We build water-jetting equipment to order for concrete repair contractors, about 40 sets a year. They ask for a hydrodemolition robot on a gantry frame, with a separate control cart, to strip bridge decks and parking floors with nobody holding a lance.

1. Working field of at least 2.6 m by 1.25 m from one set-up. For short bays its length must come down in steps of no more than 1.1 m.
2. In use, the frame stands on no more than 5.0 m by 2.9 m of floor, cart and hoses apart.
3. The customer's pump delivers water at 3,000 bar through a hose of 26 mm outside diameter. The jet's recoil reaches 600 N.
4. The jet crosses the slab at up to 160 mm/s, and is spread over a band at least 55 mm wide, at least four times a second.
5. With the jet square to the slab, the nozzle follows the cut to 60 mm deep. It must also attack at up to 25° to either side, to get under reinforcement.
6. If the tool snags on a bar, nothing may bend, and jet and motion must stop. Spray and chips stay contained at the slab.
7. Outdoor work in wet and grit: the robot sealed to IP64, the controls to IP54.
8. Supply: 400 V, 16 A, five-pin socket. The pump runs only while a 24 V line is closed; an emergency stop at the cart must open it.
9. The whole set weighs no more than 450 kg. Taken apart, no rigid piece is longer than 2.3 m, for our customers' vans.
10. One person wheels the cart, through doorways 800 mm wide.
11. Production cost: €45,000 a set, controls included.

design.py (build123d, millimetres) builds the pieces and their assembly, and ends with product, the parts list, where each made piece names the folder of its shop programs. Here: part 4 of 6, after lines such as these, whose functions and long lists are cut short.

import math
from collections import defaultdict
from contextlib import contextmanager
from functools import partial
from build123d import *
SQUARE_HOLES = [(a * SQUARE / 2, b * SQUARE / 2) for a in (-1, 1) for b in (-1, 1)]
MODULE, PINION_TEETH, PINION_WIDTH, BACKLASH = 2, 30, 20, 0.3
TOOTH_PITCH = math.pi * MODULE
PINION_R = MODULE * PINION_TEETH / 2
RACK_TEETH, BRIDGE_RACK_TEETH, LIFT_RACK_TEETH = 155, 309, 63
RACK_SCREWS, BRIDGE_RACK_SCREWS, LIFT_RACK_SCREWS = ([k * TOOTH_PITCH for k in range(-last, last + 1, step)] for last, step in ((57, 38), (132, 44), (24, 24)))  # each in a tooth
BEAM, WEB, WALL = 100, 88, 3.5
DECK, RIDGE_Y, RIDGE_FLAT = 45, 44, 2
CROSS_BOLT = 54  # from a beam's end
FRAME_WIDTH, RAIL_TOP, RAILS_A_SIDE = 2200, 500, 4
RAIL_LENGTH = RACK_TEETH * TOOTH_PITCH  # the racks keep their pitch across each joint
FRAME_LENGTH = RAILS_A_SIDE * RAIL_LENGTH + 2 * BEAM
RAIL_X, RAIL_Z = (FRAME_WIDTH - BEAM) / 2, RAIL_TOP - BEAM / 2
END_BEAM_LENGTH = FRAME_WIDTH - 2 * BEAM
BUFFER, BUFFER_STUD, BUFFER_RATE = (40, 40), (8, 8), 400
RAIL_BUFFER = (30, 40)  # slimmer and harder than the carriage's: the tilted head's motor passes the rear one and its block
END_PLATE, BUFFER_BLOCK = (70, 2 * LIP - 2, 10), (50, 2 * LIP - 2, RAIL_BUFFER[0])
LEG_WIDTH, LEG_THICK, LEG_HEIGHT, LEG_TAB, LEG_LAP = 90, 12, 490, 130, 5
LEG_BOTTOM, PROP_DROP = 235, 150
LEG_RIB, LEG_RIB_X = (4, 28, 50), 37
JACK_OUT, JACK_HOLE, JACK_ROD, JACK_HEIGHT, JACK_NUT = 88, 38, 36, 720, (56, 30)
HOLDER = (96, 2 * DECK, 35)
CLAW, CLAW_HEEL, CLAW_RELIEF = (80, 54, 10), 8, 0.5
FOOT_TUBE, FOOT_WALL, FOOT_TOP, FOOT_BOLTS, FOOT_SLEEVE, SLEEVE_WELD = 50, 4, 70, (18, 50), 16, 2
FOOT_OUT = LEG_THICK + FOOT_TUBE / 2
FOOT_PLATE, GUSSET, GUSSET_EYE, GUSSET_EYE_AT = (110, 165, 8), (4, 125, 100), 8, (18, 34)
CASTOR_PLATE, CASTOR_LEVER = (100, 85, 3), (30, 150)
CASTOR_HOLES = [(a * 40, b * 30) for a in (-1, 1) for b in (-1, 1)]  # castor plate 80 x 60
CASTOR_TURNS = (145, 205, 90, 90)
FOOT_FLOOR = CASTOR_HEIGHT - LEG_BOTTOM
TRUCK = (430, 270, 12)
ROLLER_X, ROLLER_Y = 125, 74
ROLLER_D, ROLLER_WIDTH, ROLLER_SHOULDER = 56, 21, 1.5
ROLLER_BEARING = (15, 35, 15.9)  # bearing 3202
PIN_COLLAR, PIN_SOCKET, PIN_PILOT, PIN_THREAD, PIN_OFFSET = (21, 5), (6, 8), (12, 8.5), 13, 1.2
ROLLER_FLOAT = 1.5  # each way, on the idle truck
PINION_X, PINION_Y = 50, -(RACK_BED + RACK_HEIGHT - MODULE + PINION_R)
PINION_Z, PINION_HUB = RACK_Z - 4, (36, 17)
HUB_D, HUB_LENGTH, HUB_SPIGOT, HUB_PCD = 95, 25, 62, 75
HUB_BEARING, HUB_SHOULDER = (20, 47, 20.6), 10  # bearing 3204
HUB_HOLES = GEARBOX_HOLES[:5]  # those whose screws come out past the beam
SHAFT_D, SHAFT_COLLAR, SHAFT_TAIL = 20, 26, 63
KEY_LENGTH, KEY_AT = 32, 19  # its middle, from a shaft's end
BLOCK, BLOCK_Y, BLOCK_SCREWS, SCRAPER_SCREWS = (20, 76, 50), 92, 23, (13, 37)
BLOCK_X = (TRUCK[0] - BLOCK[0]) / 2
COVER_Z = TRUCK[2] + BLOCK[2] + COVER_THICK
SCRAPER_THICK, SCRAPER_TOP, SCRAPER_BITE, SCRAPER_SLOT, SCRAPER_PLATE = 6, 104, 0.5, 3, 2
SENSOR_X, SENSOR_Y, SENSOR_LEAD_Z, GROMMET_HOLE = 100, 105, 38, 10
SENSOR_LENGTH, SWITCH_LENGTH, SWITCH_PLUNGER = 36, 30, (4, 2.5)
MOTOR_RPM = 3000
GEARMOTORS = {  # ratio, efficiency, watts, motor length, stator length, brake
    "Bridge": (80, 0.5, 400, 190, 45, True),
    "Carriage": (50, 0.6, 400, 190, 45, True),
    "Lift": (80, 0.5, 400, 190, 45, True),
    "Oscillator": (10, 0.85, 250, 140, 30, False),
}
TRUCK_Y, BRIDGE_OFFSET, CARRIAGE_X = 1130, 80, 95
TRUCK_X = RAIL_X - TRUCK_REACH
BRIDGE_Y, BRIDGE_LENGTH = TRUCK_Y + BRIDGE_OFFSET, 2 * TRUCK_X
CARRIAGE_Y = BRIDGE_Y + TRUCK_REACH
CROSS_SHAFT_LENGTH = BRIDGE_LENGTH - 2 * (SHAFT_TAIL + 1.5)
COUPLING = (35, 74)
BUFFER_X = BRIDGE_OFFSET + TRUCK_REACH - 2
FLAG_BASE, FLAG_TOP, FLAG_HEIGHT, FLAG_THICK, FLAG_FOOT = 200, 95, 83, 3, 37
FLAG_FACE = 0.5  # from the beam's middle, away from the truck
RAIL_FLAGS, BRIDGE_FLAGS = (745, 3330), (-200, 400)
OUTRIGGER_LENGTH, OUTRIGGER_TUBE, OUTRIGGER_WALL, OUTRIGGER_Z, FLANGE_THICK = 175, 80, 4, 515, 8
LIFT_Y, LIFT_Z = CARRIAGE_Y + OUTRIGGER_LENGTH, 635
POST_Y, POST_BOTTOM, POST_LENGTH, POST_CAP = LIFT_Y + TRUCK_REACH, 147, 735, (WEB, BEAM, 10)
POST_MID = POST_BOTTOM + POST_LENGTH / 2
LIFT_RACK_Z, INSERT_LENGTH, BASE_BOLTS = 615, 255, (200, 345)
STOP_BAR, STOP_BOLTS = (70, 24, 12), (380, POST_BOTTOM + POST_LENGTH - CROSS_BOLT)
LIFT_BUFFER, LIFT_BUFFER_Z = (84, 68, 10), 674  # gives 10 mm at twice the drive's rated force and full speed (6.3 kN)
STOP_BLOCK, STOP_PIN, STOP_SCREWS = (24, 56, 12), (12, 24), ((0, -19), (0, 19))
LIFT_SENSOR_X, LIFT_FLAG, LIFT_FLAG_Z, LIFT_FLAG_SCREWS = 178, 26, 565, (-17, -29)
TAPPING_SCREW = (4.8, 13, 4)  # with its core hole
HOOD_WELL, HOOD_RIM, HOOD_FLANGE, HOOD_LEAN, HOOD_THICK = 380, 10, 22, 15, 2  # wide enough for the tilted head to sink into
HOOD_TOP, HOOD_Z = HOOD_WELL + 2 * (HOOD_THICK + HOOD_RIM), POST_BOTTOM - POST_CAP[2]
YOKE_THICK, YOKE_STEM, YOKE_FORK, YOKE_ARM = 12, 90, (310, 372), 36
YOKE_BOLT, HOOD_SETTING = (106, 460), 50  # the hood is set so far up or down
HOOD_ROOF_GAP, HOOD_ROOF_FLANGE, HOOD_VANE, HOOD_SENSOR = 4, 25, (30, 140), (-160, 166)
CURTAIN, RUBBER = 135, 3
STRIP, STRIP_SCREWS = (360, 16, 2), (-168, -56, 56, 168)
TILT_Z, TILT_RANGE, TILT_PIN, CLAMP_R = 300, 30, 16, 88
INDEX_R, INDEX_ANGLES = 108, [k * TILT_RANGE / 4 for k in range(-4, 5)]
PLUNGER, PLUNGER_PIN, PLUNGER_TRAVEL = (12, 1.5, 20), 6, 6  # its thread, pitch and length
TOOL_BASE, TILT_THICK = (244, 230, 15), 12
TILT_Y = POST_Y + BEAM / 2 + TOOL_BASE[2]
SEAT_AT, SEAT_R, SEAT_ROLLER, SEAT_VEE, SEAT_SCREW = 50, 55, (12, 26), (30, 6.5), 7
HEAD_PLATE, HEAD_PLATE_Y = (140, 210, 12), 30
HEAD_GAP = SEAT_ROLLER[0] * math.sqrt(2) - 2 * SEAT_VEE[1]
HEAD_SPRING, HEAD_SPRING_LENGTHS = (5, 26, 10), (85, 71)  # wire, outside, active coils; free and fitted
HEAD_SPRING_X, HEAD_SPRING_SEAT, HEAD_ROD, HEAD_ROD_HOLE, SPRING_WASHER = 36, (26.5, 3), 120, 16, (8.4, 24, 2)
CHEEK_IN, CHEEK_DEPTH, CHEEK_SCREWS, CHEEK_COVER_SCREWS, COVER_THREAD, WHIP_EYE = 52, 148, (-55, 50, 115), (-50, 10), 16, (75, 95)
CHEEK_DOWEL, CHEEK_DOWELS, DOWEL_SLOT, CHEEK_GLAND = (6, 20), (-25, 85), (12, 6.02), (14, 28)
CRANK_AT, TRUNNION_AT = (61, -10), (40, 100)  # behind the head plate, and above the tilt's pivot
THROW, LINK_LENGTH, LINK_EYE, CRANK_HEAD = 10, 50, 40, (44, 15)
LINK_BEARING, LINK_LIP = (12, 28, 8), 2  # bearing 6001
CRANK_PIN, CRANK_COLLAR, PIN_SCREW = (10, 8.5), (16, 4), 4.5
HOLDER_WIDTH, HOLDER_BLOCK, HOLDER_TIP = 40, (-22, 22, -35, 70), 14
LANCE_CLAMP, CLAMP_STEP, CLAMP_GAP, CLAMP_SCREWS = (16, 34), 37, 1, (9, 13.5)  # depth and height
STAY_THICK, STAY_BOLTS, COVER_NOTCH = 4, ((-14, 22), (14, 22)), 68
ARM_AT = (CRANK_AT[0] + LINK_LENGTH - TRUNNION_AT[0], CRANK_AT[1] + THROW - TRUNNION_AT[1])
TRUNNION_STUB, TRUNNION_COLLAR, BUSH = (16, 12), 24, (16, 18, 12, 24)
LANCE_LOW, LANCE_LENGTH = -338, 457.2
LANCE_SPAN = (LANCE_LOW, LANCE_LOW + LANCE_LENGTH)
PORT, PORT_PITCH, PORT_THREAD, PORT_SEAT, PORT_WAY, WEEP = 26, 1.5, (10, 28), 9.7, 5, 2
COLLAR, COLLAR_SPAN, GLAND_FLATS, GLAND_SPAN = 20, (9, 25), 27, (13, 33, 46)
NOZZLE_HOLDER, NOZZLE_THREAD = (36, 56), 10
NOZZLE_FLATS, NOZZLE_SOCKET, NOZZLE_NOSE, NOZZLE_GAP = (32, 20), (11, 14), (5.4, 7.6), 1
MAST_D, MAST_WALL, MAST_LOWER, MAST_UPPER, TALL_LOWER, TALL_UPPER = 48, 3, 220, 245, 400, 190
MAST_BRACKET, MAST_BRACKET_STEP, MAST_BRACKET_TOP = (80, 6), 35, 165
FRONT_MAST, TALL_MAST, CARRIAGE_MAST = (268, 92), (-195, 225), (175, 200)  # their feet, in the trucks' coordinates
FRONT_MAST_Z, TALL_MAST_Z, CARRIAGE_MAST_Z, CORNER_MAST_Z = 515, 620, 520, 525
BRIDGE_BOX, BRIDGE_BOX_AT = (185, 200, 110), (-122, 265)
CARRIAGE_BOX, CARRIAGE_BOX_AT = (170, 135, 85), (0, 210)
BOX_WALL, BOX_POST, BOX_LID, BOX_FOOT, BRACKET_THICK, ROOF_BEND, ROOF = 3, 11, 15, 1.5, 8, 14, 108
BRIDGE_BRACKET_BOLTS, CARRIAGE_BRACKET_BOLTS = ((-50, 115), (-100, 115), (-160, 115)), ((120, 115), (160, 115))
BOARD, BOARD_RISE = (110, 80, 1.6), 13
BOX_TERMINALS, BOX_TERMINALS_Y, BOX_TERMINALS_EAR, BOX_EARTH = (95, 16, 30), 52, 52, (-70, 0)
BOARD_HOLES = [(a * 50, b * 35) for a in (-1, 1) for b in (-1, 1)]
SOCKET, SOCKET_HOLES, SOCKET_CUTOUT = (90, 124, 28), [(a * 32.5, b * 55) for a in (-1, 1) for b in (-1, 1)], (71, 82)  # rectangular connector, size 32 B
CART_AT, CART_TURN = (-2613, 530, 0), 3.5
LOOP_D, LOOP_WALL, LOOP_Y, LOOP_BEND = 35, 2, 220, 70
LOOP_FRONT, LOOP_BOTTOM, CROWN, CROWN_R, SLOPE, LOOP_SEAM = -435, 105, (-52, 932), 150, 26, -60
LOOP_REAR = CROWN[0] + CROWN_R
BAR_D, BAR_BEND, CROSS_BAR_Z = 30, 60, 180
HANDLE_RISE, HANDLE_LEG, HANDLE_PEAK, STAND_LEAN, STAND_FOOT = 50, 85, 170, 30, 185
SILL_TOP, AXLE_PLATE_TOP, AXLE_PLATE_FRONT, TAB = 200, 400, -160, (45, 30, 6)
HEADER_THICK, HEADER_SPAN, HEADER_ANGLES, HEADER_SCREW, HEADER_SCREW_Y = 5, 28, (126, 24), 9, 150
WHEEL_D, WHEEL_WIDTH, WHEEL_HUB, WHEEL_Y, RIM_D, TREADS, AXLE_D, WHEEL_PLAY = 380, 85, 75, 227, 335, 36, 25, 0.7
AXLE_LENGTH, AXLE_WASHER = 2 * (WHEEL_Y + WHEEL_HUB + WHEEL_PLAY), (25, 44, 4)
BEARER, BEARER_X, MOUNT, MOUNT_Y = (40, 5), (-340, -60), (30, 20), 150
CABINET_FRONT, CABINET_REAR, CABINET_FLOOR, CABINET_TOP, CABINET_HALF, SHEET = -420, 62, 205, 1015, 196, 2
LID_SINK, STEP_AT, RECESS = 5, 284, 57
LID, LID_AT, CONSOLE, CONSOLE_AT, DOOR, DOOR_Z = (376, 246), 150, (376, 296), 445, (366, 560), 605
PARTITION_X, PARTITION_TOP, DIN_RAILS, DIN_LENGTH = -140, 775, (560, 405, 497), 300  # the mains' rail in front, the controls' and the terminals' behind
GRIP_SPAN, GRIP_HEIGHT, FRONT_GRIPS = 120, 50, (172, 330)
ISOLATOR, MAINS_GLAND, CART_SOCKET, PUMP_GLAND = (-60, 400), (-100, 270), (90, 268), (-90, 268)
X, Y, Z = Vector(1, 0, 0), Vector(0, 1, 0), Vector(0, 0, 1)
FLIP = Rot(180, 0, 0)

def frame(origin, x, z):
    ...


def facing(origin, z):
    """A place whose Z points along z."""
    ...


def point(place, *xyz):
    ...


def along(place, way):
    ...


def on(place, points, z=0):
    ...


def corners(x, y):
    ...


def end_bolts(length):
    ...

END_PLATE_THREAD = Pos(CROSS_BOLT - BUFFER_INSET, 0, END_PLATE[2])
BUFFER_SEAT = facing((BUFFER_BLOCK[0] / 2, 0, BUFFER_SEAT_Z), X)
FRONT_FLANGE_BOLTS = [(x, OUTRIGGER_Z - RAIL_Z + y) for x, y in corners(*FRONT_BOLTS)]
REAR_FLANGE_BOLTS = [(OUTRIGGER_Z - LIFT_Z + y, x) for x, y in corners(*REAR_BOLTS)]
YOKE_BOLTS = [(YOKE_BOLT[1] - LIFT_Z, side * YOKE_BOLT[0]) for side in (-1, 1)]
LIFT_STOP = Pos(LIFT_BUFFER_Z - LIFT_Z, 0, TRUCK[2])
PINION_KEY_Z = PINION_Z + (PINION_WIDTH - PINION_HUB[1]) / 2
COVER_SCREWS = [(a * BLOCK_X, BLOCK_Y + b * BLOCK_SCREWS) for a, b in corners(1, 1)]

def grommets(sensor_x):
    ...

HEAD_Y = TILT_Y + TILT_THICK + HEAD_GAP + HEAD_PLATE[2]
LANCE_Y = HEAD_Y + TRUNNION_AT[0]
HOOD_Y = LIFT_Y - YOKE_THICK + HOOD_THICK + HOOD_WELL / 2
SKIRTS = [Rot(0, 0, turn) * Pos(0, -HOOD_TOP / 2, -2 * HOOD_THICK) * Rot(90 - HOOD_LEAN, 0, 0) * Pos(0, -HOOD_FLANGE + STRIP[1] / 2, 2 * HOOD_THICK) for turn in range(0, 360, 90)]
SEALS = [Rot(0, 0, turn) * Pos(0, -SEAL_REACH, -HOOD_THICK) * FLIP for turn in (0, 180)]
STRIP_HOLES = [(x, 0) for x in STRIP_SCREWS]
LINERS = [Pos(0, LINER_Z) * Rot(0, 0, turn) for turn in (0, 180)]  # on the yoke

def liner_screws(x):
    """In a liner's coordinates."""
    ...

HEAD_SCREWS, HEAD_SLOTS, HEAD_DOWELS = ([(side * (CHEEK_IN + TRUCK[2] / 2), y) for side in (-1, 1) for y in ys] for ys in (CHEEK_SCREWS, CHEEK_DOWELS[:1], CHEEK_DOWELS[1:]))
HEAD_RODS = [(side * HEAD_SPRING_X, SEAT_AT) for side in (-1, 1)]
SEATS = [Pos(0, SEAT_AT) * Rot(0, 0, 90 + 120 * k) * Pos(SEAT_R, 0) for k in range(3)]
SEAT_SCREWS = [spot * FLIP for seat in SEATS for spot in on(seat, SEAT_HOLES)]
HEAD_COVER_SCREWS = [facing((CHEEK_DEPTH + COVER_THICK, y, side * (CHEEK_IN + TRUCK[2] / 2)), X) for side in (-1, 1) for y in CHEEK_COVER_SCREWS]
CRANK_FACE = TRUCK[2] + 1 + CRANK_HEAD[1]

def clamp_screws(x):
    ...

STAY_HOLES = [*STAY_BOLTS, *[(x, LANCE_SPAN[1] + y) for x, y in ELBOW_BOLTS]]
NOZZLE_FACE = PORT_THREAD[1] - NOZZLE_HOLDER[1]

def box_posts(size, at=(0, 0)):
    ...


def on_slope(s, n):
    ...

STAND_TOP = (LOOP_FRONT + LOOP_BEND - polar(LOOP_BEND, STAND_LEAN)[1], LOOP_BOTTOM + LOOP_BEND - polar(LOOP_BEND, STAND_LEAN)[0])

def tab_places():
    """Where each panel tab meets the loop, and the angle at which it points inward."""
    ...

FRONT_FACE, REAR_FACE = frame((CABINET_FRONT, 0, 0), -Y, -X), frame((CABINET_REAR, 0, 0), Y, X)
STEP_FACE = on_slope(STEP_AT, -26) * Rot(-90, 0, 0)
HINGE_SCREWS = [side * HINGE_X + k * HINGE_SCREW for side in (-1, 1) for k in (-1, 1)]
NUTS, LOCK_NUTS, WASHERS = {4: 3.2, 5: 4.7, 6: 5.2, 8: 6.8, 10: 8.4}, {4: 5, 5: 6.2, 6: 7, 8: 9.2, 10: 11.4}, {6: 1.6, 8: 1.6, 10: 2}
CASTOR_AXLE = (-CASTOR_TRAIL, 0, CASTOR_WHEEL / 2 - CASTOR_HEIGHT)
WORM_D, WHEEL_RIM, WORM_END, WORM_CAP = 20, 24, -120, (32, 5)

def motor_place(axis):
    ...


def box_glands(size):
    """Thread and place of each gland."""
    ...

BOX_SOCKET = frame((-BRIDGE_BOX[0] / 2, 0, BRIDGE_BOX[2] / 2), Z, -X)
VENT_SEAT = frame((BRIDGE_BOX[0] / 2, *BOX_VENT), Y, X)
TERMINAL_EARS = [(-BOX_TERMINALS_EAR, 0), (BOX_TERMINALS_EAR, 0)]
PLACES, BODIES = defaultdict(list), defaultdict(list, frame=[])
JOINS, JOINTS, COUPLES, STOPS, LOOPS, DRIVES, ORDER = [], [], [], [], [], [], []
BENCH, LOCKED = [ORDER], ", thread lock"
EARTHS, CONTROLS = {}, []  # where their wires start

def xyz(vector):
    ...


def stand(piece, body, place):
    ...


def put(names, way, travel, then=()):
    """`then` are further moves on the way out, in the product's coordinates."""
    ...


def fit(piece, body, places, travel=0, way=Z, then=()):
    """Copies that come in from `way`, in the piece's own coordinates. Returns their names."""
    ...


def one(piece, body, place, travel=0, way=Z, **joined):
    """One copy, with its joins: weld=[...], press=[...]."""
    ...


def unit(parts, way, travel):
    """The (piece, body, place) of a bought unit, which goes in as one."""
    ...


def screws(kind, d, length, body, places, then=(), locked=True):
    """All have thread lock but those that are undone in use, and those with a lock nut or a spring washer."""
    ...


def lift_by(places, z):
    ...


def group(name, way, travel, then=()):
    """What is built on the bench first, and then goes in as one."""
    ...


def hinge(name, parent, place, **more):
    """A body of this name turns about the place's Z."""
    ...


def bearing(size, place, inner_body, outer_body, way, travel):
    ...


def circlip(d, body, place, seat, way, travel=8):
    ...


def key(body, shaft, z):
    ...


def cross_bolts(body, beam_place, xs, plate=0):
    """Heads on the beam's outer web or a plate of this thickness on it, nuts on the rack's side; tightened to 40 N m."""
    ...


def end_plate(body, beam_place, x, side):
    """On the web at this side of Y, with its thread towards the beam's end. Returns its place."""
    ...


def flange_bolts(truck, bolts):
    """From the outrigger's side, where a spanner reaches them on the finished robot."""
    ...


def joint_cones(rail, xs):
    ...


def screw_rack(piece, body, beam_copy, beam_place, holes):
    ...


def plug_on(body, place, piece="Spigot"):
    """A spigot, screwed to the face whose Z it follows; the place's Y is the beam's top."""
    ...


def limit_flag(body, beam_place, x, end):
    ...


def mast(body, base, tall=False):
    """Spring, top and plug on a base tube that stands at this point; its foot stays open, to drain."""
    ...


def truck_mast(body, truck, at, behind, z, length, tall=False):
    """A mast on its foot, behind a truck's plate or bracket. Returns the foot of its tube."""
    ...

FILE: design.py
def junction_box(name, body, truck, size, at):
    place = truck * Pos(*at, BOX_FOOT)
    with group(name, along(place, Z), 20):
        one(f"{name} box", body, place)
        one("Axis board", body, place * Pos(0, 0, BOARD_RISE), size[2])
        screws("Button screw", 3, 8, body, on(place, BOARD_HOLES, BOARD_RISE + BOARD[2]))
        EARTHS[name] = place * Pos(*BOX_EARTH, BOARD_RISE)
        one("Earth screw", body, EARTHS[name], size[2])
        for d, gland in box_glands(size):
            one(f"Cable gland M{d}", body, place * gland, 12)
        if size == BRIDGE_BOX:
            connector(body, place * BOX_SOCKET)
            screws("Button screw", 5, 16, body, on(place * BOX_SOCKET, SOCKET_HOLES, 4))
            one("Vent plug", body, place * VENT_SEAT, 12)
        else:
            for block in on(place, [(0, -BOX_TERMINALS_Y), (0, BOX_TERMINALS_Y)], BOARD_RISE):
                one("Box terminals", body, block, size[2])
                screws("Button screw", 3, 8, body, on(block, TERMINAL_EARS, BOARD[2]))
        one(f"{name} box lid", body, place * Pos(0, 0, size[2]), 10)
        screws("Button screw", 5, 25, body, on(place, box_posts(size), size[2] + BOX_LID), locked=False)
    screws("Button screw", 5, 16, body, [spot * FLIP for spot in on(place, box_posts(size), -BOX_FOOT - BRACKET_THICK)])


def connector(body, place):
    unit([("Control socket", body, place), ("Control plug", body, place * Pos(0, 0, SOCKET[2]))], along(place, Z), 14)


# ---------------------------------------------------------------- trucks and drives

BEARINGS = {ROLLER_BEARING: 3202, HUB_BEARING: 3204, LINK_BEARING: 6001}
LEFT_TRUCK, RIGHT_TRUCK = frame((-TRUCK_X, TRUCK_Y, RAIL_Z), -Y, -X), frame((TRUCK_X, TRUCK_Y, RAIL_Z), Y, X)
CARRIAGE, LIFT_GUIDE = frame((CARRIAGE_X, CARRIAGE_Y, RAIL_Z), X, -Y), frame((CARRIAGE_X, LIFT_Y, LIFT_Z), Z, Y)
BRIDGE, POST = Pos(0, BRIDGE_Y, RAIL_Z), frame((CARRIAGE_X, POST_Y, POST_MID), Z, X)
TILT = frame((CARRIAGE_X, TILT_Y, TILT_Z), -X, Y)
HEAD = TILT * Pos(0, 0, TILT_THICK + HEAD_GAP)
CHEEK = frame((CARRIAGE_X - CHEEK_IN - TRUCK[2], HEAD_Y, TILT_Z), Y, X)
CHEEK_LEAD = CHEEK * Pos(*CHEEK_GLAND) * FLIP

LANCE = Pos(CARRIAGE_X, LANCE_Y, TILT_Z + TRUNNION_AT[1])
GEARBOXES = {}


def pinion_axis(truck, hand, rack_end):
    """Turned so that a tooth stands in the rack's gap."""
    axis = truck * Pos(hand * PINION_X, PINION_Y)
    gap = math.remainder((Vector(rack_end) - axis.position).dot(along(truck, X)), TOOTH_PITCH)
    return axis * Rot(0, 0, 90 - math.degrees(gap / PINION_R))


LEFT_PINION, RIGHT_PINION = pinion_axis(LEFT_TRUCK, 1, Y * BEAM), pinion_axis(RIGHT_TRUCK, -1, Y * BEAM)
CARRIAGE_PINION = pinion_axis(CARRIAGE, 1, X * BRIDGE_RACK_TEETH * TOOTH_PITCH / 2)
LIFT_PINION = pinion_axis(LIFT_GUIDE, 1, Z * (LIFT_RACK_Z - LIFT_RACK_TEETH * TOOTH_PITCH / 2))


def rollers(body, truck, floating):
    for x, y in corners(ROLLER_X, ROLLER_Y):
        name, seat = f"roller {len(PLACES['Roller']) + 1}", truck * Pos(x, y, TRUCK[2])
        centre = seat * Pos(-PIN_OFFSET, 0)
        race = centre * Pos(0, 0, PIN_COLLAR[1])
        with group("roller", along(truck, Z), TRUCK[2] + PIN_THREAD + 3):
            roller = one("Roller", name, race * Pos(0, 0, -ROLLER_SHOULDER))
            inner, outer = bearing(ROLLER_BEARING, race, body, name, Z, ROLLER_WIDTH + 2)
            circlip(35, name, race * Pos(0, 0, ROLLER_BEARING[2]), roller, Z)
            pin = one("Roller pin" if floating else "Eccentric pin", body, centre, 28, -Z, press=[] if floating else [inner])
            circlip(15, body, race * Pos(0, 0, ROLLER_BEARING[2] + ROLLER_FLOAT * floating), pin, Z)
        JOINS.append([outer, roller, "press"])
        hinge(name, body, race)
    fit("Flange nut M10", body, [spot * FLIP for spot in on(truck, corners(ROLLER_X, ROLLER_Y))], PIN_THREAD + 3)


def hub_and_shaft(body, turning, hub, axis, shaft_piece):
    """The hub with its bearing goes in from the plate's back, the shaft from its front."""
    race = Pos(0, 0, HUB_SHOULDER - HUB_BEARING[2])
    with group("hub", along(hub, -Z), TRUCK[2] + 3):
        case = one("Bearing hub", body, hub)
        inner, outer = bearing(HUB_BEARING, hub * race, turning, body, -Z, HUB_LENGTH + 15)
        circlip(47, body, hub * race * FLIP, case, Z, 18)
    JOINS.append([outer, case, "press"])
    shaft = one(shaft_piece, turning, axis, SHAFT_TAIL + 20, press=[inner])
    circlip(20, turning, axis * race * FLIP, shaft, Z, SHAFT_TAIL)
    key(turning, axis, KEY_AT - SHAFT_TAIL)
    return shaft


def gearmotor(name, body, turning, hub, axis, toward):
    ratio, _, _, _, iron, braked = GEARMOTORS[name]
    face, out = point(hub, 0, 0, -HUB_LENGTH), along(hub, -Z)
    GEARBOXES[name] = case = frame(face, toward, out)
    motor, rotor = case * motor_place(name), f"{name.lower()} rotor"
    parts = [("gearbox", body, case), ("gearbox output", turning, frame(face, along(axis, X), out)), ("motor housing", body, motor), ("motor stator", body, motor), ("motor rotor", rotor, motor)]
    parts += [("motor brake", body, motor * Pos(0, 0, iron + 58))] * braked + [("motor encoder", body, motor * Pos(0, 0, iron + 58 + 32 * braked)), ("worm cap", body, motor * Pos(0, 0, WORM_END))]
    names = unit([(f"{name} {part}", *rest) for part, *rest in parts], out, SHAFT_TAIL - HUB_LENGTH + 3)
    screws("Cap screw", 6, 45, body, on(hub, HUB_HOLES, TRUCK[2]))
    hinge(rotor, body, motor)
    COUPLES.append({"follows": rotor, "drive": turning, "ratio": ratio, "between": [names[4], names[1]], "unit": True})


def roller_cover(body, truck, piece="Roller cover", sensor_x=0):
    """Two end blocks, a cover and two scrapers on the truck's +Y side."""
    fit("End block", body, on(truck, [(-BLOCK_X, BLOCK_Y), (BLOCK_X, BLOCK_Y)], TRUCK[2]), 60, Y)
    if sensor_x:
        with group("sensor cover", along(truck, Z), 60):
            cover = one(piece, body, truck)
            for seat in grommets(sensor_x):
                one("Grommet", body, truck * seat, 8, snap=[cover])
            seats = on(truck, [(-sensor_x, SENSOR_Y), (sensor_x, SENSOR_Y)], COVER_Z)
            fit("Limit sensor", body, seats, 8, -Z)
            fit("Sensor nut", body, seats, 8)
    else:
        one(piece, body, truck, 90, Y)
    screws("Button screw", 6, 60, body, on(truck, COVER_SCREWS, COVER_Z))
    end = TRUCK[0] / 2
    for layer, thick in (("Scraper", SCRAPER_THICK), ("Scraper plate", SCRAPER_PLATE)):
        for x, way in ((-end, Z), (end + thick, -Z)):
            one(layer, body, truck * frame((x, 0, TRUCK[2]), Z, -X), 10, way)
        end += thick
    screws("Button screw", 5, 25, body, [truck * facing((side * end, BLOCK_Y, TRUCK[2] + z), X * side) for side in (-1, 1) for z in SCRAPER_SCREWS])


def open_truck(plate, body, truck, slide, axis, hand=1):
    """A truck's plate with its rollers and pinion shaft."""
    one(plate, body, truck)
    rollers(body, truck, floating=hand < 0)
    hub_and_shaft(body, f"{slide} shaft", truck * Pos(hand * PINION_X, PINION_Y), axis, "Pinion shaft")
    key(f"{slide} shaft", axis, PINION_KEY_Z)


def close_truck(body, truck, slide, axis):
    """With the beam in place, the pinion is lifted into the rack and pushed onto its shaft."""
    turning = f"{slide} shaft"
    (pinion,) = fit("Pinion", turning, [axis * Pos(0, 0, PINION_Z)], PINION_WIDTH + PINION_HUB[1] + 1, then=[along(truck, -Y) * 70])
    end = axis * Pos(0, 0, PINION_Z + PINION_WIDTH)
    one("Penny washer M6", turning, end, 10)
    screws("Button screw", 6, 16, turning, [end * Pos(0, 0, PENNY_WASHERS[6][2])])
    roller_cover(body, truck * Rot(0, 0, 180))
    return pinion


def rack_drive(name, body, axis, sense, pinion, rack_copy):
    """`sense` is +1 where the slide's positive way moves the truck to its own +X along the rack."""
    slide = name.lower()
    hinge(f"{slide} shaft", body, axis)
    COUPLES.append({"follows": f"{slide} shaft", "drive": slide, "ratio": sense * math.degrees(1 / PINION_R), "between": [pinion, rack_copy]})
    torque, turns = gearmotor_output(name)
    force = round(1000 * torque / PINION_R, -1)  # the drive's limit too: twice this would bend the rack's teeth
    DRIVES.append({"joint": slide, "by": [f"{name} motor stator-1", f"{name} motor rotor-1"], "rated": force, "peak": force, "speed": int(turns * math.tau * PINION_R), "brake": True})


def gearmotor_output(name):
    """Rated N m, and turns a second."""
    ratio, efficiency, watts, *_ = GEARMOTORS[name]
    return watts / (MOTOR_RPM * math.tau / 60) * ratio * efficiency, MOTOR_RPM / 60 / ratio


def slide_joint(name, parent, body, at, axis, span, low, high):
    JOINTS.insert(0, {"name": name, "type": "slide", "on": parent, "moves": body, "at": xyz(at), "axis": xyz(axis), "range": [round(end, 2) for end in span]})
    STOPS.extend({"joint": name, "at": round(end, 2), "between": pair} for end, pair in zip(span, (low, high)))


# ---------------------------------------------------------------- tool


def index_plunger():
    """Its pin holds the head in a hole of the tool base while the clamp bolts are slack."""
    place = TILT * Pos(-INDEX_R, 0, PLUNGER[2])
    with group("index plunger", Y, PLUNGER[2] + 3):
        pair = unit([("Index plunger", "head", place), ("Index pin", "index pin", place)], Y, 0)
        one("Plunger nut", "head", TILT * Pos(-INDEX_R, 0, TILT_THICK), PLUNGER[2] + 8, -Z)
    JOINTS.append({"name": "index pin", "type": "slide", "on": "head", "moves": "index pin", "at": xyz(place.position), "axis": xyz(Y), "range": [0, PLUNGER_TRAVEL], "holds_by": pair})
    STOPS.extend({"joint": "index pin", "at": end, "between": pair} for end in (0, PLUNGER_TRAVEL))


def cheek_dowels(cheek_copy, place):
    for y in CHEEK_DOWELS:
        one("Cheek dowel", "head", place * facing((CHEEK_DOWEL[1] / 2, y, TRUCK[2] / 2), -X), CHEEK_DOWEL[1], press=[cheek_copy])


def breakaway():
    """The head plate goes on the cheeks' dowels; then the tilt plate's rods pass through it, and take the springs."""
    with group("head plate", -Y, SWITCH_LENGTH):
        one("Head plate", "head", HEAD)
        one("Collision switch", "head", HEAD * Pos(0, SEAT_AT, -HEAD_GAP), 20)
        one("Sensor nut", "head", HEAD * Pos(0, SEAT_AT, HEAD_PLATE[2]), 18)
    screws("Countersunk screw", 6, 25, "head", [spot * FLIP for spot in on(HEAD, HEAD_SCREWS)])
    with group("tilt plate", -Y, HEAD_ROD):
        one("Tilt plate", "head", TILT)
        fit("Seat roller", "head", [TILT * seat for seat in lift_by(SEATS, TILT_THICK + HEAD_GAP / 2)], 15)
        screws("Countersunk screw", 5, 16, "head", [TILT * seat for seat in SEAT_SCREWS])
        screws("Countersunk screw", 8, HEAD_ROD, "head", [spot * FLIP for spot in on(TILT, HEAD_RODS)])
    seats = on(HEAD, HEAD_RODS, HEAD_PLATE[2] - HEAD_SPRING_SEAT[1])
    for piece, high in (("Head spring", HEAD_SPRING_LENGTHS[1]), ("Large washer M8", SPRING_WASHER[2]), ("Lock nut M8", 0)):
        fit(piece, "head", seats, CHEEK_DEPTH)
        seats = lift_by(seats, high)


def build_tool():
    crank, link = CHEEK * Pos(*CRANK_AT) * Rot(0, 0, 90), CHEEK * Pos(CRANK_AT[0], CRANK_AT[1] + THROW, CRANK_FACE + CRANK_COLLAR[1])
    holder = CHEEK * Pos(*TRUNNION_AT, TRUCK[2] + CHEEK_IN)
    idle = CHEEK * Pos(0, 0, TRUCK[2] + 2 * CHEEK_IN)
    cheek_copy = one("Drive cheek", "head", CHEEK)
    one("Trunnion bush", "head", CHEEK * Pos(*TRUNNION_AT, TRUCK[2]), BUSH[2] + 3, press=[cheek_copy])
    cheek_dowels(cheek_copy, CHEEK)
    one("Cable gland M12", "head", CHEEK_LEAD, 12)
    shaft = hub_and_shaft("head", "crank", CHEEK * Pos(*CRANK_AT), crank, "Crank shaft")
    gearmotor("Oscillator", "head", "crank", CHEEK * Pos(*CRANK_AT), crank, Z)
    crank_pin = one("Crank pin", "crank", crank * Pos(THROW, 0, CRANK_FACE), 12, press=[shaft])
    on_stub = CRANK_PIN[0] / 2 + 0.01 + 6
    screws("Set screw", 5, 6, "crank", [crank * facing((THROW + on_stub, 0, CRANK_FACE - PIN_SCREW), X)])
    with group("lance", X, 60):
        block = one("Lance holder", "lance", holder)
        for turn in (Location(), FLIP):
            one("Trunnion", "lance", holder * turn * Pos(0, 0, HOLDER_WIDTH / 2), 15, press=[block])
        arm_pin = one("Crank pin", "lance", holder * Pos(*ARM_AT, -HOLDER_WIDTH / 2) * FLIP, 12, press=[block])
        fit(f"Set screw M5x6{LOCKED}", "lance", [holder * facing((ARM_AT[0], ARM_AT[1] - on_stub, PIN_SCREW - HOLDER_WIDTH / 2), -Y)], 12)
        # The holder's arm lies flat on the anvil, and a sleeve on the inner ring presses the link onto its pin
        with group("link", -X, 16):
            rod = one("Crank link", "link", link * Pos(0, 0, -LINK_LIP))
            near, far = (bearing(LINK_BEARING, link * Pos(x, 0), body, "link", way, 14) for x, body, way in ((0, "crank", Z), (LINK_LENGTH, "lance", -Z)))
        circlip(12, "lance", link * Pos(LINK_LENGTH, 0) * FLIP, arm_pin, Z)
        lance = one("Lance", "lance", LANCE, LANCE_LENGTH, clamp=[block])
        one("Lance clamp", "lance", holder, 30, X, clamp=[lance])
        screws("Cap screw", 6, 30, "lance", [holder * seat for seat in clamp_screws(LANCE_CLAMP[0])])
        tips = [LANCE * Pos(0, 0, LANCE_SPAN[0]), ELBOW * FLIP]
        fit("Lance gland", "lance", tips, GLAND_SPAN[2] + 3, -Z)
        fit("Lance collar", "lance", lift_by(tips, COLLAR_SPAN[0]), COLLAR_SPAN[1] + 3, -Z)
        one("Nozzle holder", "lance", tips[0], PORT_THREAD[1] + 5, -Z)
        one("Nozzle", "lance", tips[0] * Pos(0, 0, NOZZLE_FACE - NOZZLE_GAP) * FLIP, 20)
        one("Hose elbow", "lance", ELBOW, PORT_THREAD[1] + 5)
        outside = HOLDER_WIDTH / 2 + STAY_THICK
        for z, way in ((HOLDER_WIDTH / 2, Z), (-outside, -Z)):
            one("Elbow stay", "lance", holder * Pos(0, 0, z), 10, way)
        screws("Cap screw", 6, 60, "lance", on(holder, STAY_HOLES, outside), locked=False)
        fit("Lock nut M6", "lance", [spot * FLIP for spot in on(holder, STAY_HOLES, -outside)], 15)
    # The link's other inner ring is pressed onto the crank's pin with the shaft's end on an anvil that reaches through the gearbox's hollow output
    circlip(12, "crank", link * Pos(0, 0, LINK_BEARING[2]), crank_pin, Z)
    JOINS.extend([[near[0], crank_pin, "press"], [far[0], arm_pin, "press"], [near[1], rod, "press"], [far[1], rod, "press"]])
    with group("idle cheek", X, 18):
        cheek_copy = one("Idle cheek", "head", idle)
        one("Trunnion bush", "head", idle * Pos(*TRUNNION_AT) * FLIP, BUSH[2] + 3, press=[cheek_copy])
        one("Eye bolt", "head", idle * Pos(*WHIP_EYE, TRUCK[2]) * Rot(0, 0, 90), 16)
        cheek_dowels(cheek_copy, idle)
    breakaway()
    middle = CHEEK * Pos(0, 0, TRUCK[2] + CHEEK_IN)
    one("Oscillator cover", "head", middle, CHEEK_DEPTH + 5, X)
    screws("Button screw", 5, 16, "head", [middle * seat for seat in HEAD_COVER_SCREWS])
    index_plunger()
    hinge("crank", "head", crank)
    hinge("link", "crank", link)
    hinge("lance", "head", holder)
    LOOPS.append({"between": ["link", "lance"], "at": xyz(point(link, LINK_LENGTH, 0, LINK_BEARING[2] / 2)), "axis": xyz(X)})
    torque, turns = gearmotor_output("Oscillator")
    DRIVES.append({"joint": "crank", "by": ["Oscillator motor stator-1", "Oscillator motor rotor-1"], "rated": round(torque, 1), "peak": round(2 * torque, 1), "speed": 360 * turns, "brake": False})


ELBOW = LANCE * Pos(0, 0, LANCE_SPAN[1]) * Rot(0, 0, 90)
NOZZLE_TIP = point(LANCE, 0, 0, LANCE_SPAN[0] + NOZZLE_FACE - NOZZLE_GAP - 5)


HOOD, HOOD_ROOF, YOKE = Pos(CARRIAGE_X, HOOD_Y, HOOD_Z), Pos(CARRIAGE_X, LANCE_Y, HOOD_Z), frame((CARRIAGE_X, LIFT_Y, 0), X, -Y)


def hood_seals():
    for seat in (HOOD_ROOF * seal for seal in SEALS):
        fit("Hood seal", "post", [seat], 10, then=[along(seat, Y) * NOZZLE_HOLDER[0], -Z * CURTAIN])
        one("Curtain strip", "post", seat * Pos(0, 0, RUBBER), 10)
        screws("Button screw", 5, 16, "post", on(seat, STRIP_HOLES, RUBBER + STRIP[2]), locked=False)
        fit("Lock nut M5", "post", [spot * FLIP for spot in on(seat, STRIP_HOLES, -HOOD_THICK)], HOOD_ROOF_FLANGE + 5, then=[X * HOOD_WELL])


def build_hood():
    with group("hood", -Z, YOKE_BOLT[1] + HOOD_SETTING):
        rim = one("Splash hood", "carriage", HOOD)
        studs(5, 15, rim, [spot for seat in SKIRTS for spot in on(HOOD * seat, STRIP_HOLES)], "carriage")
        welded = [rim]
        for liner in LINERS:
            welded.append(one("Hood liner", "carriage", YOKE * liner, HOOD_Z, Y, weld=welded))
        one("Hood yoke", "carriage", YOKE, HOOD_Z, Y)
        screws("Button screw", 6, 16, "carriage", [YOKE * liner * seat for liner in LINERS for seat in liner_screws(HOOD_WELL / 2 + HOOD_THICK)])
        one("Hood sensor", "carriage", YOKE * Pos(*HOOD_SENSOR, -1), 16)
        one("Sensor nut", "carriage", YOKE * Pos(*HOOD_SENSOR, YOKE_THICK), SENSOR_LENGTH)
        for seat in (HOOD * skirt for skirt in SKIRTS):
            one("Curtain", "carriage", seat, 16)
            one("Curtain strip", "carriage", seat * Pos(0, 0, RUBBER), 13)
            fit("Lock nut M5", "carriage", on(seat, STRIP_HOLES, RUBBER + STRIP[2]), 12)
    seats = [spot * FLIP for spot in on(LIFT_GUIDE, YOKE_BOLTS, -YOKE_THICK)]
    fit("Washer M8", "carriage", seats, 5)
    screws("Hexagon bolt", 8, 25, "carriage", lift_by(seats, WASHERS[8]), locked=False)


def post_cap(z, way, hood=0):
    face = frame((CARRIAGE_X, POST_Y, z), X, way)
    one("Post cap", "post", face, 15)
    if hood:
        one("Hood roof", "post", HOOD_ROOF, HOOD_Z + HOOD_VANE[1], -Z)
    screws("Button screw", 10, 30, "post", on(face, SQUARE_HOLES, POST_CAP[2] + hood))


def stop_bar(z, way, travel):
    x = z - POST_MID
    bar = one("Stop bar", "post", POST * frame((x, WEB / 2, 0), Z, Y), travel, way)
    screws("Button screw", 10, 100, "post", [POST * facing((x, -WEB / 2, 0), -Y)])
    return bar


def build_lift():
    """The lift's guide is fixed, and the post runs through it."""
    with group("lift guide", Y, 20):
        open_truck("Lift plate", "carriage", LIFT_GUIDE, "lift", LIFT_PINION)
        seat = LIFT_GUIDE * LIFT_STOP
        block = one("Stop block", "carriage", seat, 10)
        one("Stop pin", "carriage", seat * Pos(0, 0, -TRUCK[2]), STOP_PIN[1] + 3, press=["Lift plate-1"])
        screws("Countersunk screw", 6, 25, "carriage", on(seat, STOP_SCREWS, STOP_BLOCK[2]))
        buffer = one("Lift buffer", "carriage", seat, STOP_PIN[1], glue=[block])
        roller_cover("carriage", LIFT_GUIDE, "Lift sensor cover", LIFT_SENSOR_X)
        gearmotor("Lift", "carriage", "lift shaft", LIFT_GUIDE * Pos(PINION_X, PINION_Y), LIFT_PINION, X)
    flange_bolts(LIFT_GUIDE, REAR_FLANGE_BOLTS)
    with group("post", -Z, POST_LENGTH):
        rack_copy = screw_rack("Lift rack", "post", one("Post", "post", POST), POST * Pos(LIFT_RACK_Z - POST_MID, 0), LIFT_RACK_SCREWS)
        one("Post spigot", "post", POST * Pos(POST_LENGTH / 2 - CROSS_BOLT, 0), 2 * CROSS_BOLT + 5, X)
        one("Post insert", "post", POST * Pos((INSERT_LENGTH - POST_LENGTH) / 2, 0), INSERT_LENGTH + 5, -X)
        lower = stop_bar(STOP_BOLTS[0], Z, 15)
        flag = POST * Pos(LIFT_FLAG_Z - POST_MID, -FLAG_FACE, DECK)
        one("Lift flag", "post", flag, 10)
        fit("Tapping screw", "post", on(flag, [(0, y) for y in LIFT_FLAG_SCREWS], FLAG_THICK), TAPPING_SCREW[1] + 3)
        base = one("Tool base", "post", TILT * Pos(0, 0, -TOOL_BASE[2]), 10)
        one("Tilt pin", "post", TILT * Pos(0, 0, -TOOL_BASE[2]), 28, glue=[base])  # retaining compound
        seats = [facing((CARRIAGE_X, POST_Y - WEB / 2, z), -Y) for z in BASE_BOLTS]
        fit("Washer M10", "post", seats, 10)
        screws("Button screw", 10, 110, "post", lift_by(seats, WASHERS[10]))
    upper = stop_bar(STOP_BOLTS[1], Y, 2 * CROSS_BOLT)
    post_cap(POST_BOTTOM + POST_LENGTH, Z)
    pinion = close_truck("carriage", LIFT_GUIDE, "lift", LIFT_PINION)
    with group("tool", Y, 20):
        build_tool()
    seats = [spot * FLIP for spot in on(TILT, [(-CLAMP_R, 0), (CLAMP_R, 0)], -TOOL_BASE[2])]
    washers = fit("Washer M10", "head", seats, 5)
    bolts = screws("Hexagon bolt", 10, 30, "head", lift_by(seats, WASHERS[10]), locked=False)
    post_cap(POST_BOTTOM, -Z, HOOD_THICK)
    hood_seals()
    build_hood()
    rack_drive("Lift", "carriage", LIFT_PINION, -1, pinion, rack_copy)
    JOINTS.insert(0, {"name": "attack angle", "type": "hinge", "on": "post", "moves": "head", "at": xyz(TILT.position), "axis": xyz(Y), "range": [-TILT_RANGE, TILT_RANGE], "after": {"index pin": PLUNGER_TRAVEL}, "holds_by": [washers[0], base]})
    STOPS.extend({"joint": "attack angle", "at": side * TILT_RANGE, "between": [bolts[0], base]} for side in (-1, 1))
    reach = (LIFT_BUFFER[0] + STOP_BAR[1]) / 2
    slide_joint("lift", "carriage", "post", (CARRIAGE_X, POST_Y, LIFT_Z), Z, (LIFT_BUFFER_Z + reach - STOP_BOLTS[1], LIFT_BUFFER_Z - reach - STOP_BOLTS[0]), [upper, buffer], [lower, buffer])


# ---------------------------------------------------------------- carriage and bridge

MASTS = {}


def box_bracket(name, body, truck, bolts, size, at):
    with group(f"{name} bracket", along(truck, Y), 60):
        one(f"{name} box bracket", body, truck)
        junction_box(name, body, truck, size, at)
    screws("Button screw", 8, 20, body, [spot * FLIP for spot in on(truck, bolts, -BRACKET_THICK)])


def build_carriage():
    open_truck("Carriage plate", "carriage", CARRIAGE, "carriage", CARRIAGE_PINION)
    gearmotor("Carriage", "carriage", "carriage shaft", CARRIAGE * Pos(PINION_X, PINION_Y), CARRIAGE_PINION, -X)
    box_bracket("Carriage", "carriage", CARRIAGE, CARRIAGE_BRACKET_BOLTS, CARRIAGE_BOX, CARRIAGE_BOX_AT)
    MASTS["carriage"] = truck_mast("carriage", CARRIAGE, CARRIAGE_MAST, BRACKET_THICK, CARRIAGE_MAST_Z, 16)
    front = frame((CARRIAGE_X, CARRIAGE_Y, OUTRIGGER_Z), X, Y)
    with group("outrigger", Y, 25, then=[Z * 700]):
        plate = one("Outrigger front flange", "carriage", front)
        tube = one("Outrigger tube", "carriage", front * Pos(0, 0, FLANGE_THICK), 10, weld=[plate])
        one("Outrigger rear flange", "carriage", front * Pos(0, 0, OUTRIGGER_LENGTH - FLANGE_THICK), 10, weld=[tube])
    flange_bolts(CARRIAGE, FRONT_FLANGE_BOLTS)
    roller_cover("carriage", CARRIAGE, "Sensor cover", SENSOR_X)
    build_lift()


def end_truck(plate, truck, hand, axis):
    """Returns the buffer that it holds out to the carriage."""
    open_truck(plate, "bridge", truck, "bridge", axis, hand)
    roller_cover("bridge", truck, *(("Sensor cover", SENSOR_X) if hand > 0 else ()))
    plug_on("bridge", truck * frame((-hand * BRIDGE_OFFSET, 0, 0), -X, -Z))
    return one("Carriage buffer", "bridge", truck * Pos(-hand * BUFFER_X, 0) * FLIP, 14)


def bridge_bolt(x):
    end_plate("bridge", BRIDGE, x, -1)
    cross_bolts("bridge", BRIDGE, [x], END_PLATE[2])


def build_bridge():
    rack_copy = screw_rack("Bridge rack", "bridge", one("Bridge beam", "bridge", BRIDGE), BRIDGE, BRIDGE_RACK_SCREWS)
    for x, end in zip(BRIDGE_FLAGS, (-1, 1)):
        limit_flag("bridge", BRIDGE, x, end)
    with group("carriage", X, BRIDGE_LENGTH / 2 + TRUCK[0] / 2):
        build_carriage()
    pinion = close_truck("carriage", CARRIAGE, "carriage", CARRIAGE_PINION)
    with group("drive truck", -X, 3 * CROSS_BOLT):
        left = end_truck("Drive truck plate", LEFT_TRUCK, 1, LEFT_PINION)
        box_bracket("Bridge", "bridge", LEFT_TRUCK, BRIDGE_BRACKET_BOLTS, BRIDGE_BOX, BRIDGE_BOX_AT)
        MASTS["tall"] = truck_mast("bridge", LEFT_TRUCK, TALL_MAST, BRACKET_THICK, TALL_MAST_Z, 16, tall=True)
        MASTS["front"] = truck_mast("bridge", LEFT_TRUCK, FRONT_MAST, 0, FRONT_MAST_Z, 20)
    bridge_bolt(end_bolts(BRIDGE_LENGTH)[0])
    gearmotor("Bridge", "bridge", "bridge shaft", LEFT_TRUCK * Pos(PINION_X, PINION_Y), LEFT_PINION, Z)
    shaft = RIGHT_PINION * Pos(0, 0, -TRUCK_X)
    with group("cross shaft", X, 50):
        one("Cross shaft", "bridge shaft", shaft)
        for side in (-1, 1):
            key("bridge shaft", shaft, side * (CROSS_SHAFT_LENGTH / 2 - KEY_AT))
    sleeve = RIGHT_PINION * Pos(0, 0, -SHAFT_TAIL - COUPLING[1] / 2)
    one("Shaft coupling", "bridge shaft", sleeve, COUPLING[1] / 2 + 5)
    with group("idle truck", X, 3 * CROSS_BOLT):
        right = end_truck("Idle truck plate", RIGHT_TRUCK, -1, RIGHT_PINION)
        hub = RIGHT_TRUCK * Pos(-PINION_X, PINION_Y)
        screws("Cap screw", 6, 45, "bridge", on(hub, HUB_HOLES, TRUCK[2]))
        fit("Nut M6", "bridge", [spot * FLIP for spot in on(hub, HUB_HOLES, -HUB_LENGTH)], 12)
    screws("Set screw", 6, 6, "bridge shaft", [sleeve * facing((-SHAFT_D / 2 - 6, 0, COUPLING[1] * k / 4), -X) for k in (1, 3)])
    bridge_bolt(end_bolts(BRIDGE_LENGTH)[1])
    rack_drive("Carriage", "carriage", CARRIAGE_PINION, 1, pinion, rack_copy)
    free = TRUCK_X - BUFFER[1] - TRUCK[0] / 2
    slide_joint("carriage", "bridge", "carriage", (CARRIAGE_X, BRIDGE_Y, RAIL_Z), X, (-free - CARRIAGE_X, free - CARRIAGE_X), ["Carriage plate-1", left], ["Carriage plate-1", right])


# ---------------------------------------------------------------- frame and legs

BUFFER_BLOCK_Y = BEAM + (RAILS_A_SIDE - 0.5) * RAIL_LENGTH + CROSS_BOLT


def rail_place(side, k):
    return frame((side * RAIL_X, BEAM + (k + 0.5) * RAIL_LENGTH, RAIL_Z), Y * side, Z)


def corner(side, y, inward):
    """A cube with its two spigots."""
    centre = Vector(side * RAIL_X, y, RAIL_Z)
    one("Corner cube", "frame", Pos(centre))
    for way, piece in ((X * -side, "Spigot"), (inward, "Rail spigot")):
        plug_on("frame", frame(centre + way * BEAM / 2, Z.cross(way), way), piece)


def frame_end(y, inward):
    place = frame((0, y, RAIL_Z), inward.cross(Z), Z)
    one("End beam", "frame", place)
    for side in (-1, 1):
        with group("corner", X * side, 3 * CROSS_BOLT):
            corner(side, y, inward)
    return place


def leg_holder(beam_place, x, plate=0):
    """Bolted through the beam and a plate of this thickness, with a claw on each ridge. Returns its outer face."""
    holder = beam_place * frame((x, -BEAM / 2, 0), X, -Y)
    one("Leg holder", "frame", holder, 10)
    fit(f"Button screw M10x{110 + plate}", "frame", [beam_place * facing((x, WEB / 2 + plate, 0), Y)], 125, then=[Z * BEAM])
    claws = [holder * frame((0, side * HOLDER[1] / 2, HOLDER[2] / 2), X * side, Y * side) for side in (-1, 1)]
    fit("Claw", "frame", claws, 10)
    screws("Hexagon bolt", 10, 30, "frame", lift_by(claws, CLAW[2]))
    return holder * Pos(0, 0, HOLDER[2])


def castor(plate, turn):
    name = f"castor {len(PLACES['Castor fork']) + 1}"
    fork = Pos(plate.position) * Rot(0, 0, turn)
    wheel = fork * Location(CASTOR_AXLE, (90, 0, 0))
    names = unit([("Castor plate", "frame", plate), ("Castor fork", name, fork), ("Castor wheel", f"{name} wheel", wheel)], -Z, 10)
    screws("Hexagon bolt", 8, 20, "frame", on(plate, CASTOR_HOLES, FOOT_PLATE[2]))
    for spot in on(plate, CASTOR_HOLES, -CASTOR_PLATE[2]):
        fit("Nut M8", "frame", [spot * FLIP], 9.5, then=[Vector(*xyz(spot.position - plate.position)[:2]) * 1.5])
    hinge(name, "frame", fork, holds_by=names[:2])
    hinge(f"{name} wheel", name, wheel, holds_by=names[1:])

def leg(face, turn=None):
    """On a castor that is turned so far, or else dropped as a prop with a screw jack."""
    place = face * Pos(0, LEG_BOTTOM - RAIL_Z - PROP_DROP * (turn is None))
    low = FOOT_FLOOR + FOOT_PLATE[2]
    plate = place * frame((0, FOOT_FLOOR, JACK_OUT), X, Y)
    tab = place * frame((0, LEG_HEIGHT, JACK_OUT), Z, Y)
    with group("leg", along(place, Z), 10):
        bar = one("Leg", "frame", place)
        cap = one("Leg top", "frame", tab * Pos(0, 0, -LEG_THICK), 10, weld=[bar])
        for x in (-LEG_RIB_X, LEG_RIB_X):
            one("Leg rib", "frame", place * frame((x - LEG_RIB[0] / 2, LEG_HEIGHT - LEG_THICK, LEG_THICK), Z, X), 10, X, weld=[bar, cap])
    seats = on(face, SQUARE_HOLES, LEG_THICK)
    fit("Washer M8", "frame", seats, 5)
    screws("Cap screw", 8, 25, "frame", lift_by(seats, WASHERS[8]), locked=False)
    with group("foot", along(place, Z), 20):
        sole = one("Foot plate", "frame", plate)
        tube = one("Foot post", "frame", place * frame((0, low, FOOT_OUT), X, Y), 10, weld=[sole])
        for y in FOOT_BOLTS:
            one("Foot sleeve", "frame", place * Pos(0, y, LEG_THICK), FOOT_TUBE + 5, weld=[tube])
        for x in (-FOOT_TUBE / 2, FOOT_TUBE / 2 + GUSSET[0]):
            one("Foot gusset", "frame", place * frame((x, low, LEG_THICK), Z, -X), 10, Z * -math.copysign(1, x), weld=[sole, tube])
    screws("Button screw", 10, 60, "frame", on(place, [(0, y) for y in FOOT_BOLTS], LEG_THICK + FOOT_TUBE))
    if turn is not None:
        return castor(plate, turn)
    one("Jack nut", "frame", tab * Pos(0, 0, -LEG_THICK) * FLIP, 10)
    one("Screw jack", "frame", Pos(plate.position.X, plate.position.Y), JACK_HEIGHT)
    one("Jack nut", "frame", tab, JACK_HEIGHT - tab.position.Z + 5)


def corner_mast(side):
    face = frame((side * FRAME_WIDTH / 2, FRAME_LENGTH - BEAM / 2, RAIL_Z), Y * side, X * side)
    x, y, _ = point(face, 0, 0, MAST_BRACKET_STEP + MAST_BRACKET[1] + MAST_D / 2)
    with group("corner mast", X * side, 15):
        bracket = one("Corner mast bracket", "frame", face)
        one("Mast base", "frame", Pos(x, y, CORNER_MAST_Z), 200, weld=[bracket])
        mast("frame", Vector(x, y, CORNER_MAST_Z))
    screws("Button screw", 8, 16, "frame", on(face, SQUARE_HOLES, MAST_BRACKET[1]))


def side_rails(side):
    """Plugged together from the rear. Returns the rack in mesh with the bridge's pinion, and the prop's holder."""
    for k in reversed(range(RAILS_A_SIDE)):
        place, last = rail_place(side, k), k == RAILS_A_SIDE - 1
        with group("rail", -Y, 3 * CROSS_BOLT):
            rail = one("Stop rail" if last else "Side rail", "frame", place)
            if last:
                one("Spigot", "frame", place * Pos(side * CROSS_BOLT, 0), RAIL_LENGTH / 2 + 3 * CROSS_BOLT, -X)  # bears the clamp of the buffer block's bolt
            rack_copy = screw_rack("Rack", "frame", rail, place, RACK_SCREWS)
        rear, front = (side * x for x in end_bolts(RAIL_LENGTH)[::-1])
        for piece in ("Splice keel", "Splice") * (k > 0):
            one(piece, "frame", place * Pos(-side * RAIL_LENGTH / 2, 0), 3 * CROSS_BOLT, X * -side)
        joint_cones(place, [rear] + [front] * (k > 0))
        cross_bolts("frame", place, [rear] * (k != 1) + [front] * (k > 0))
        if k == 1:
            for y in range(WEB // 2, BEAM // 2, WASHERS[10]):  # the holder presses the outer cone through these
                one("Washer M10", "frame", place * facing((rear, -y, 0), -Y), 10)
            meshing, holder = rack_copy, leg_holder(place, rear)
    for y in RAIL_FLAGS * (side < 0):
        limit_flag("frame", place, place.position.Y - y, 1)
    return meshing, holder


def rear_buffer(side):
    seat = frame((side * (RAIL_X - WEB / 2), BUFFER_BLOCK_Y, RAIL_Z), -Y, X * -side)
    one("Buffer block", "frame", seat, 10)
    screws("Button screw", 10, 110, "frame", [seat * Pos(0, 0, -WEB) * FLIP])
    return one("Rail buffer", "frame", seat * BUFFER_SEAT, 12)


def build_robot():
    rear = frame_end(FRAME_LENGTH - BEAM / 2, -Y)
    cross_bolts("frame", rear, end_bolts(END_BEAM_LENGTH))
    meshing, props = zip(*[side_rails(side) for side in (-1, 1)])
    far = [rear_buffer(side) for side in (-1, 1)]
    with group("bridge", -Y, TRUCK_Y + 2 * TRUCK[0]):
        build_bridge()
    pinions = [close_truck("bridge", truck, "bridge", axis) for truck, axis in ((LEFT_TRUCK, LEFT_PINION), (RIGHT_TRUCK, RIGHT_PINION))]
    with group("front end", -Y, 3 * CROSS_BOLT):
        front = frame_end(BEAM / 2, Y)
        plates = [end_plate("frame", front, x, 1) for x in end_bolts(END_BEAM_LENGTH)]
        holders = [leg_holder(front, x, END_PLATE[2]) for x in end_bolts(END_BEAM_LENGTH)]
    near = []
    for side, plate in zip((-1, 1), plates):
        rail, bolt = rail_place(side, 0), [side * end_bolts(RAIL_LENGTH)[0]]
        joint_cones(rail, bolt)
        near.append(one("Rail buffer", "frame", plate * END_PLATE_THREAD, 12))
        cross_bolts("frame", rail, bolt)
    cubes = [frame((side * RAIL_X, FRAME_LENGTH, RAIL_Z), -X, Y) for side in (-1, 1)]
    for face, turn in zip([*holders, *cubes, *props], CASTOR_TURNS + (None, None)):
        leg(face, turn)
    for side in (-1, 1):
        corner_mast(side)
    rack_drive("Bridge", "bridge", LEFT_PINION, -1, pinions[0], meshing[0])
    reach = TRUCK[0] / 2 + RAIL_BUFFER[1]
    span = ((BEAM + WEB) / 2 + END_PLATE[2] + reach - TRUCK_Y, BUFFER_BLOCK_Y - BUFFER_BLOCK[0] / 2 - reach - TRUCK_Y)
    slide_joint("bridge", "frame", "bridge", (-RAIL_X, TRUCK_Y, RAIL_Z), Y, span, ["Drive truck plate-1", near[0]], ["Drive truck plate-1", far[0]])


# ---------------------------------------------------------------- cart

CART = Pos(CART_AT) * Rot(0, 0, CART_TURN)
FRONT_WALL, REAR_WALL, PARTITION = CART * FRONT_FACE, CART * REAR_FACE, CART * frame((PARTITION_X, 0, 0), Y, X)
PARTITION_FRONT = CART * frame((PARTITION_X - SHEET, 0, 0), -Y, -X)
CONSOLE_SEAT, CART_CONNECTOR = CART * on_slope(CONSOLE_AT, -RECESS), REAR_WALL * Pos(*CART_SOCKET) * Rot(0, 0, 90)
HINGE_SEATS = on(CART * STEP_FACE, [(x, 0) for x in HINGE_SCREWS])
PENNY_WASHERS = {6: (6.4, 30, 1.5), 8: (8.4, 30, 1.5)}
PANEL_WASHER, WAVE_WASHER = (6.4, 18, 1.6), (5.3, 10, 0.5)


def upright(y):
    """X and Y are the cart's x and z; the piece lies to the near side of y."""
    return CART * frame((0, y, 0), X, -Y)


def cart_frame():
    across, loops, plates = along(CART, Y), [], []
    members = [("Cart cross bar", Pos(LOOP_FRONT, 0, CROSS_BAR_Z))]
    members += [("Cart header", Pos(CROWN[0], 0, CROWN[1]) * Rot(0, 90 - angle, 0) * Rot(0, 0, 180 * k)) for k, angle in enumerate(HEADER_ANGLES)]

    def side_frame(side):
        loops.append(one("Cart loop", "frame", CART * Pos(0, side * LOOP_Y)))
        plane = upright(side * LOOP_Y + TAB[2] / 2)
        plates.append(one("Axle plate", "frame", plane, 120, Y, weld=loops[-1:]))
        for (x, z), angle in tab_places():
            one("Panel tab", "frame", plane * Pos(x, z) * Rot(0, 0, angle), 10, X, weld=loops[-1:])

    side_frame(-1)
    bars = [stand(piece, "frame", CART * place) for piece, place in members]
    bearers = [stand("Cabinet bearer", "frame", CART * Pos(x - BEARER[0] / 2, 0, CABINET_FLOOR - MOUNT[1]) * FLIP) for x in BEARER_X]
    put(bars + bearers, across, 30)
    with group("side frame", across, 30):
        side_frame(1)
    one("Cart handle", "frame", CART * Pos(LOOP_REAR, 0, CROWN[1]) * Rot(0, -HANDLE_RISE, 0), 40, X, weld=loops)
    one("Cart stand", "frame", CART * Pos(STAND_TOP[0], 0, STAND_TOP[1]) * Rot(0, 90 + STAND_LEAN, 0), 40, X, weld=loops)
    one("Cart axle", "frame", CART * frame((0, 0, WHEEL_D / 2), X, Y), AXLE_LENGTH, weld=plates)
    JOINS.extend([part, side, "weld"] for parts, sides in ((bars, loops), (bearers, plates)) for part in parts for side in sides)
    return bearers[0]


def sealed_screws(d, length, seats, then=()):
    """From inside the cabinet, each on a nylon washer that seals its hole."""
    fit(f"Nylon washer M{d}", "frame", seats, 5, then=then)
    screws("Button screw", d, length, "frame", lift_by(seats, WASHERS[d]), then)


def grip(place, then=()):
    one("Bow grip", "frame", place, 10)
    sealed_screws(6, 12, [spot * FLIP for spot in on(place, [(0, -GRIP_SPAN / 2), (0, GRIP_SPAN / 2)], -SHEET)], then)
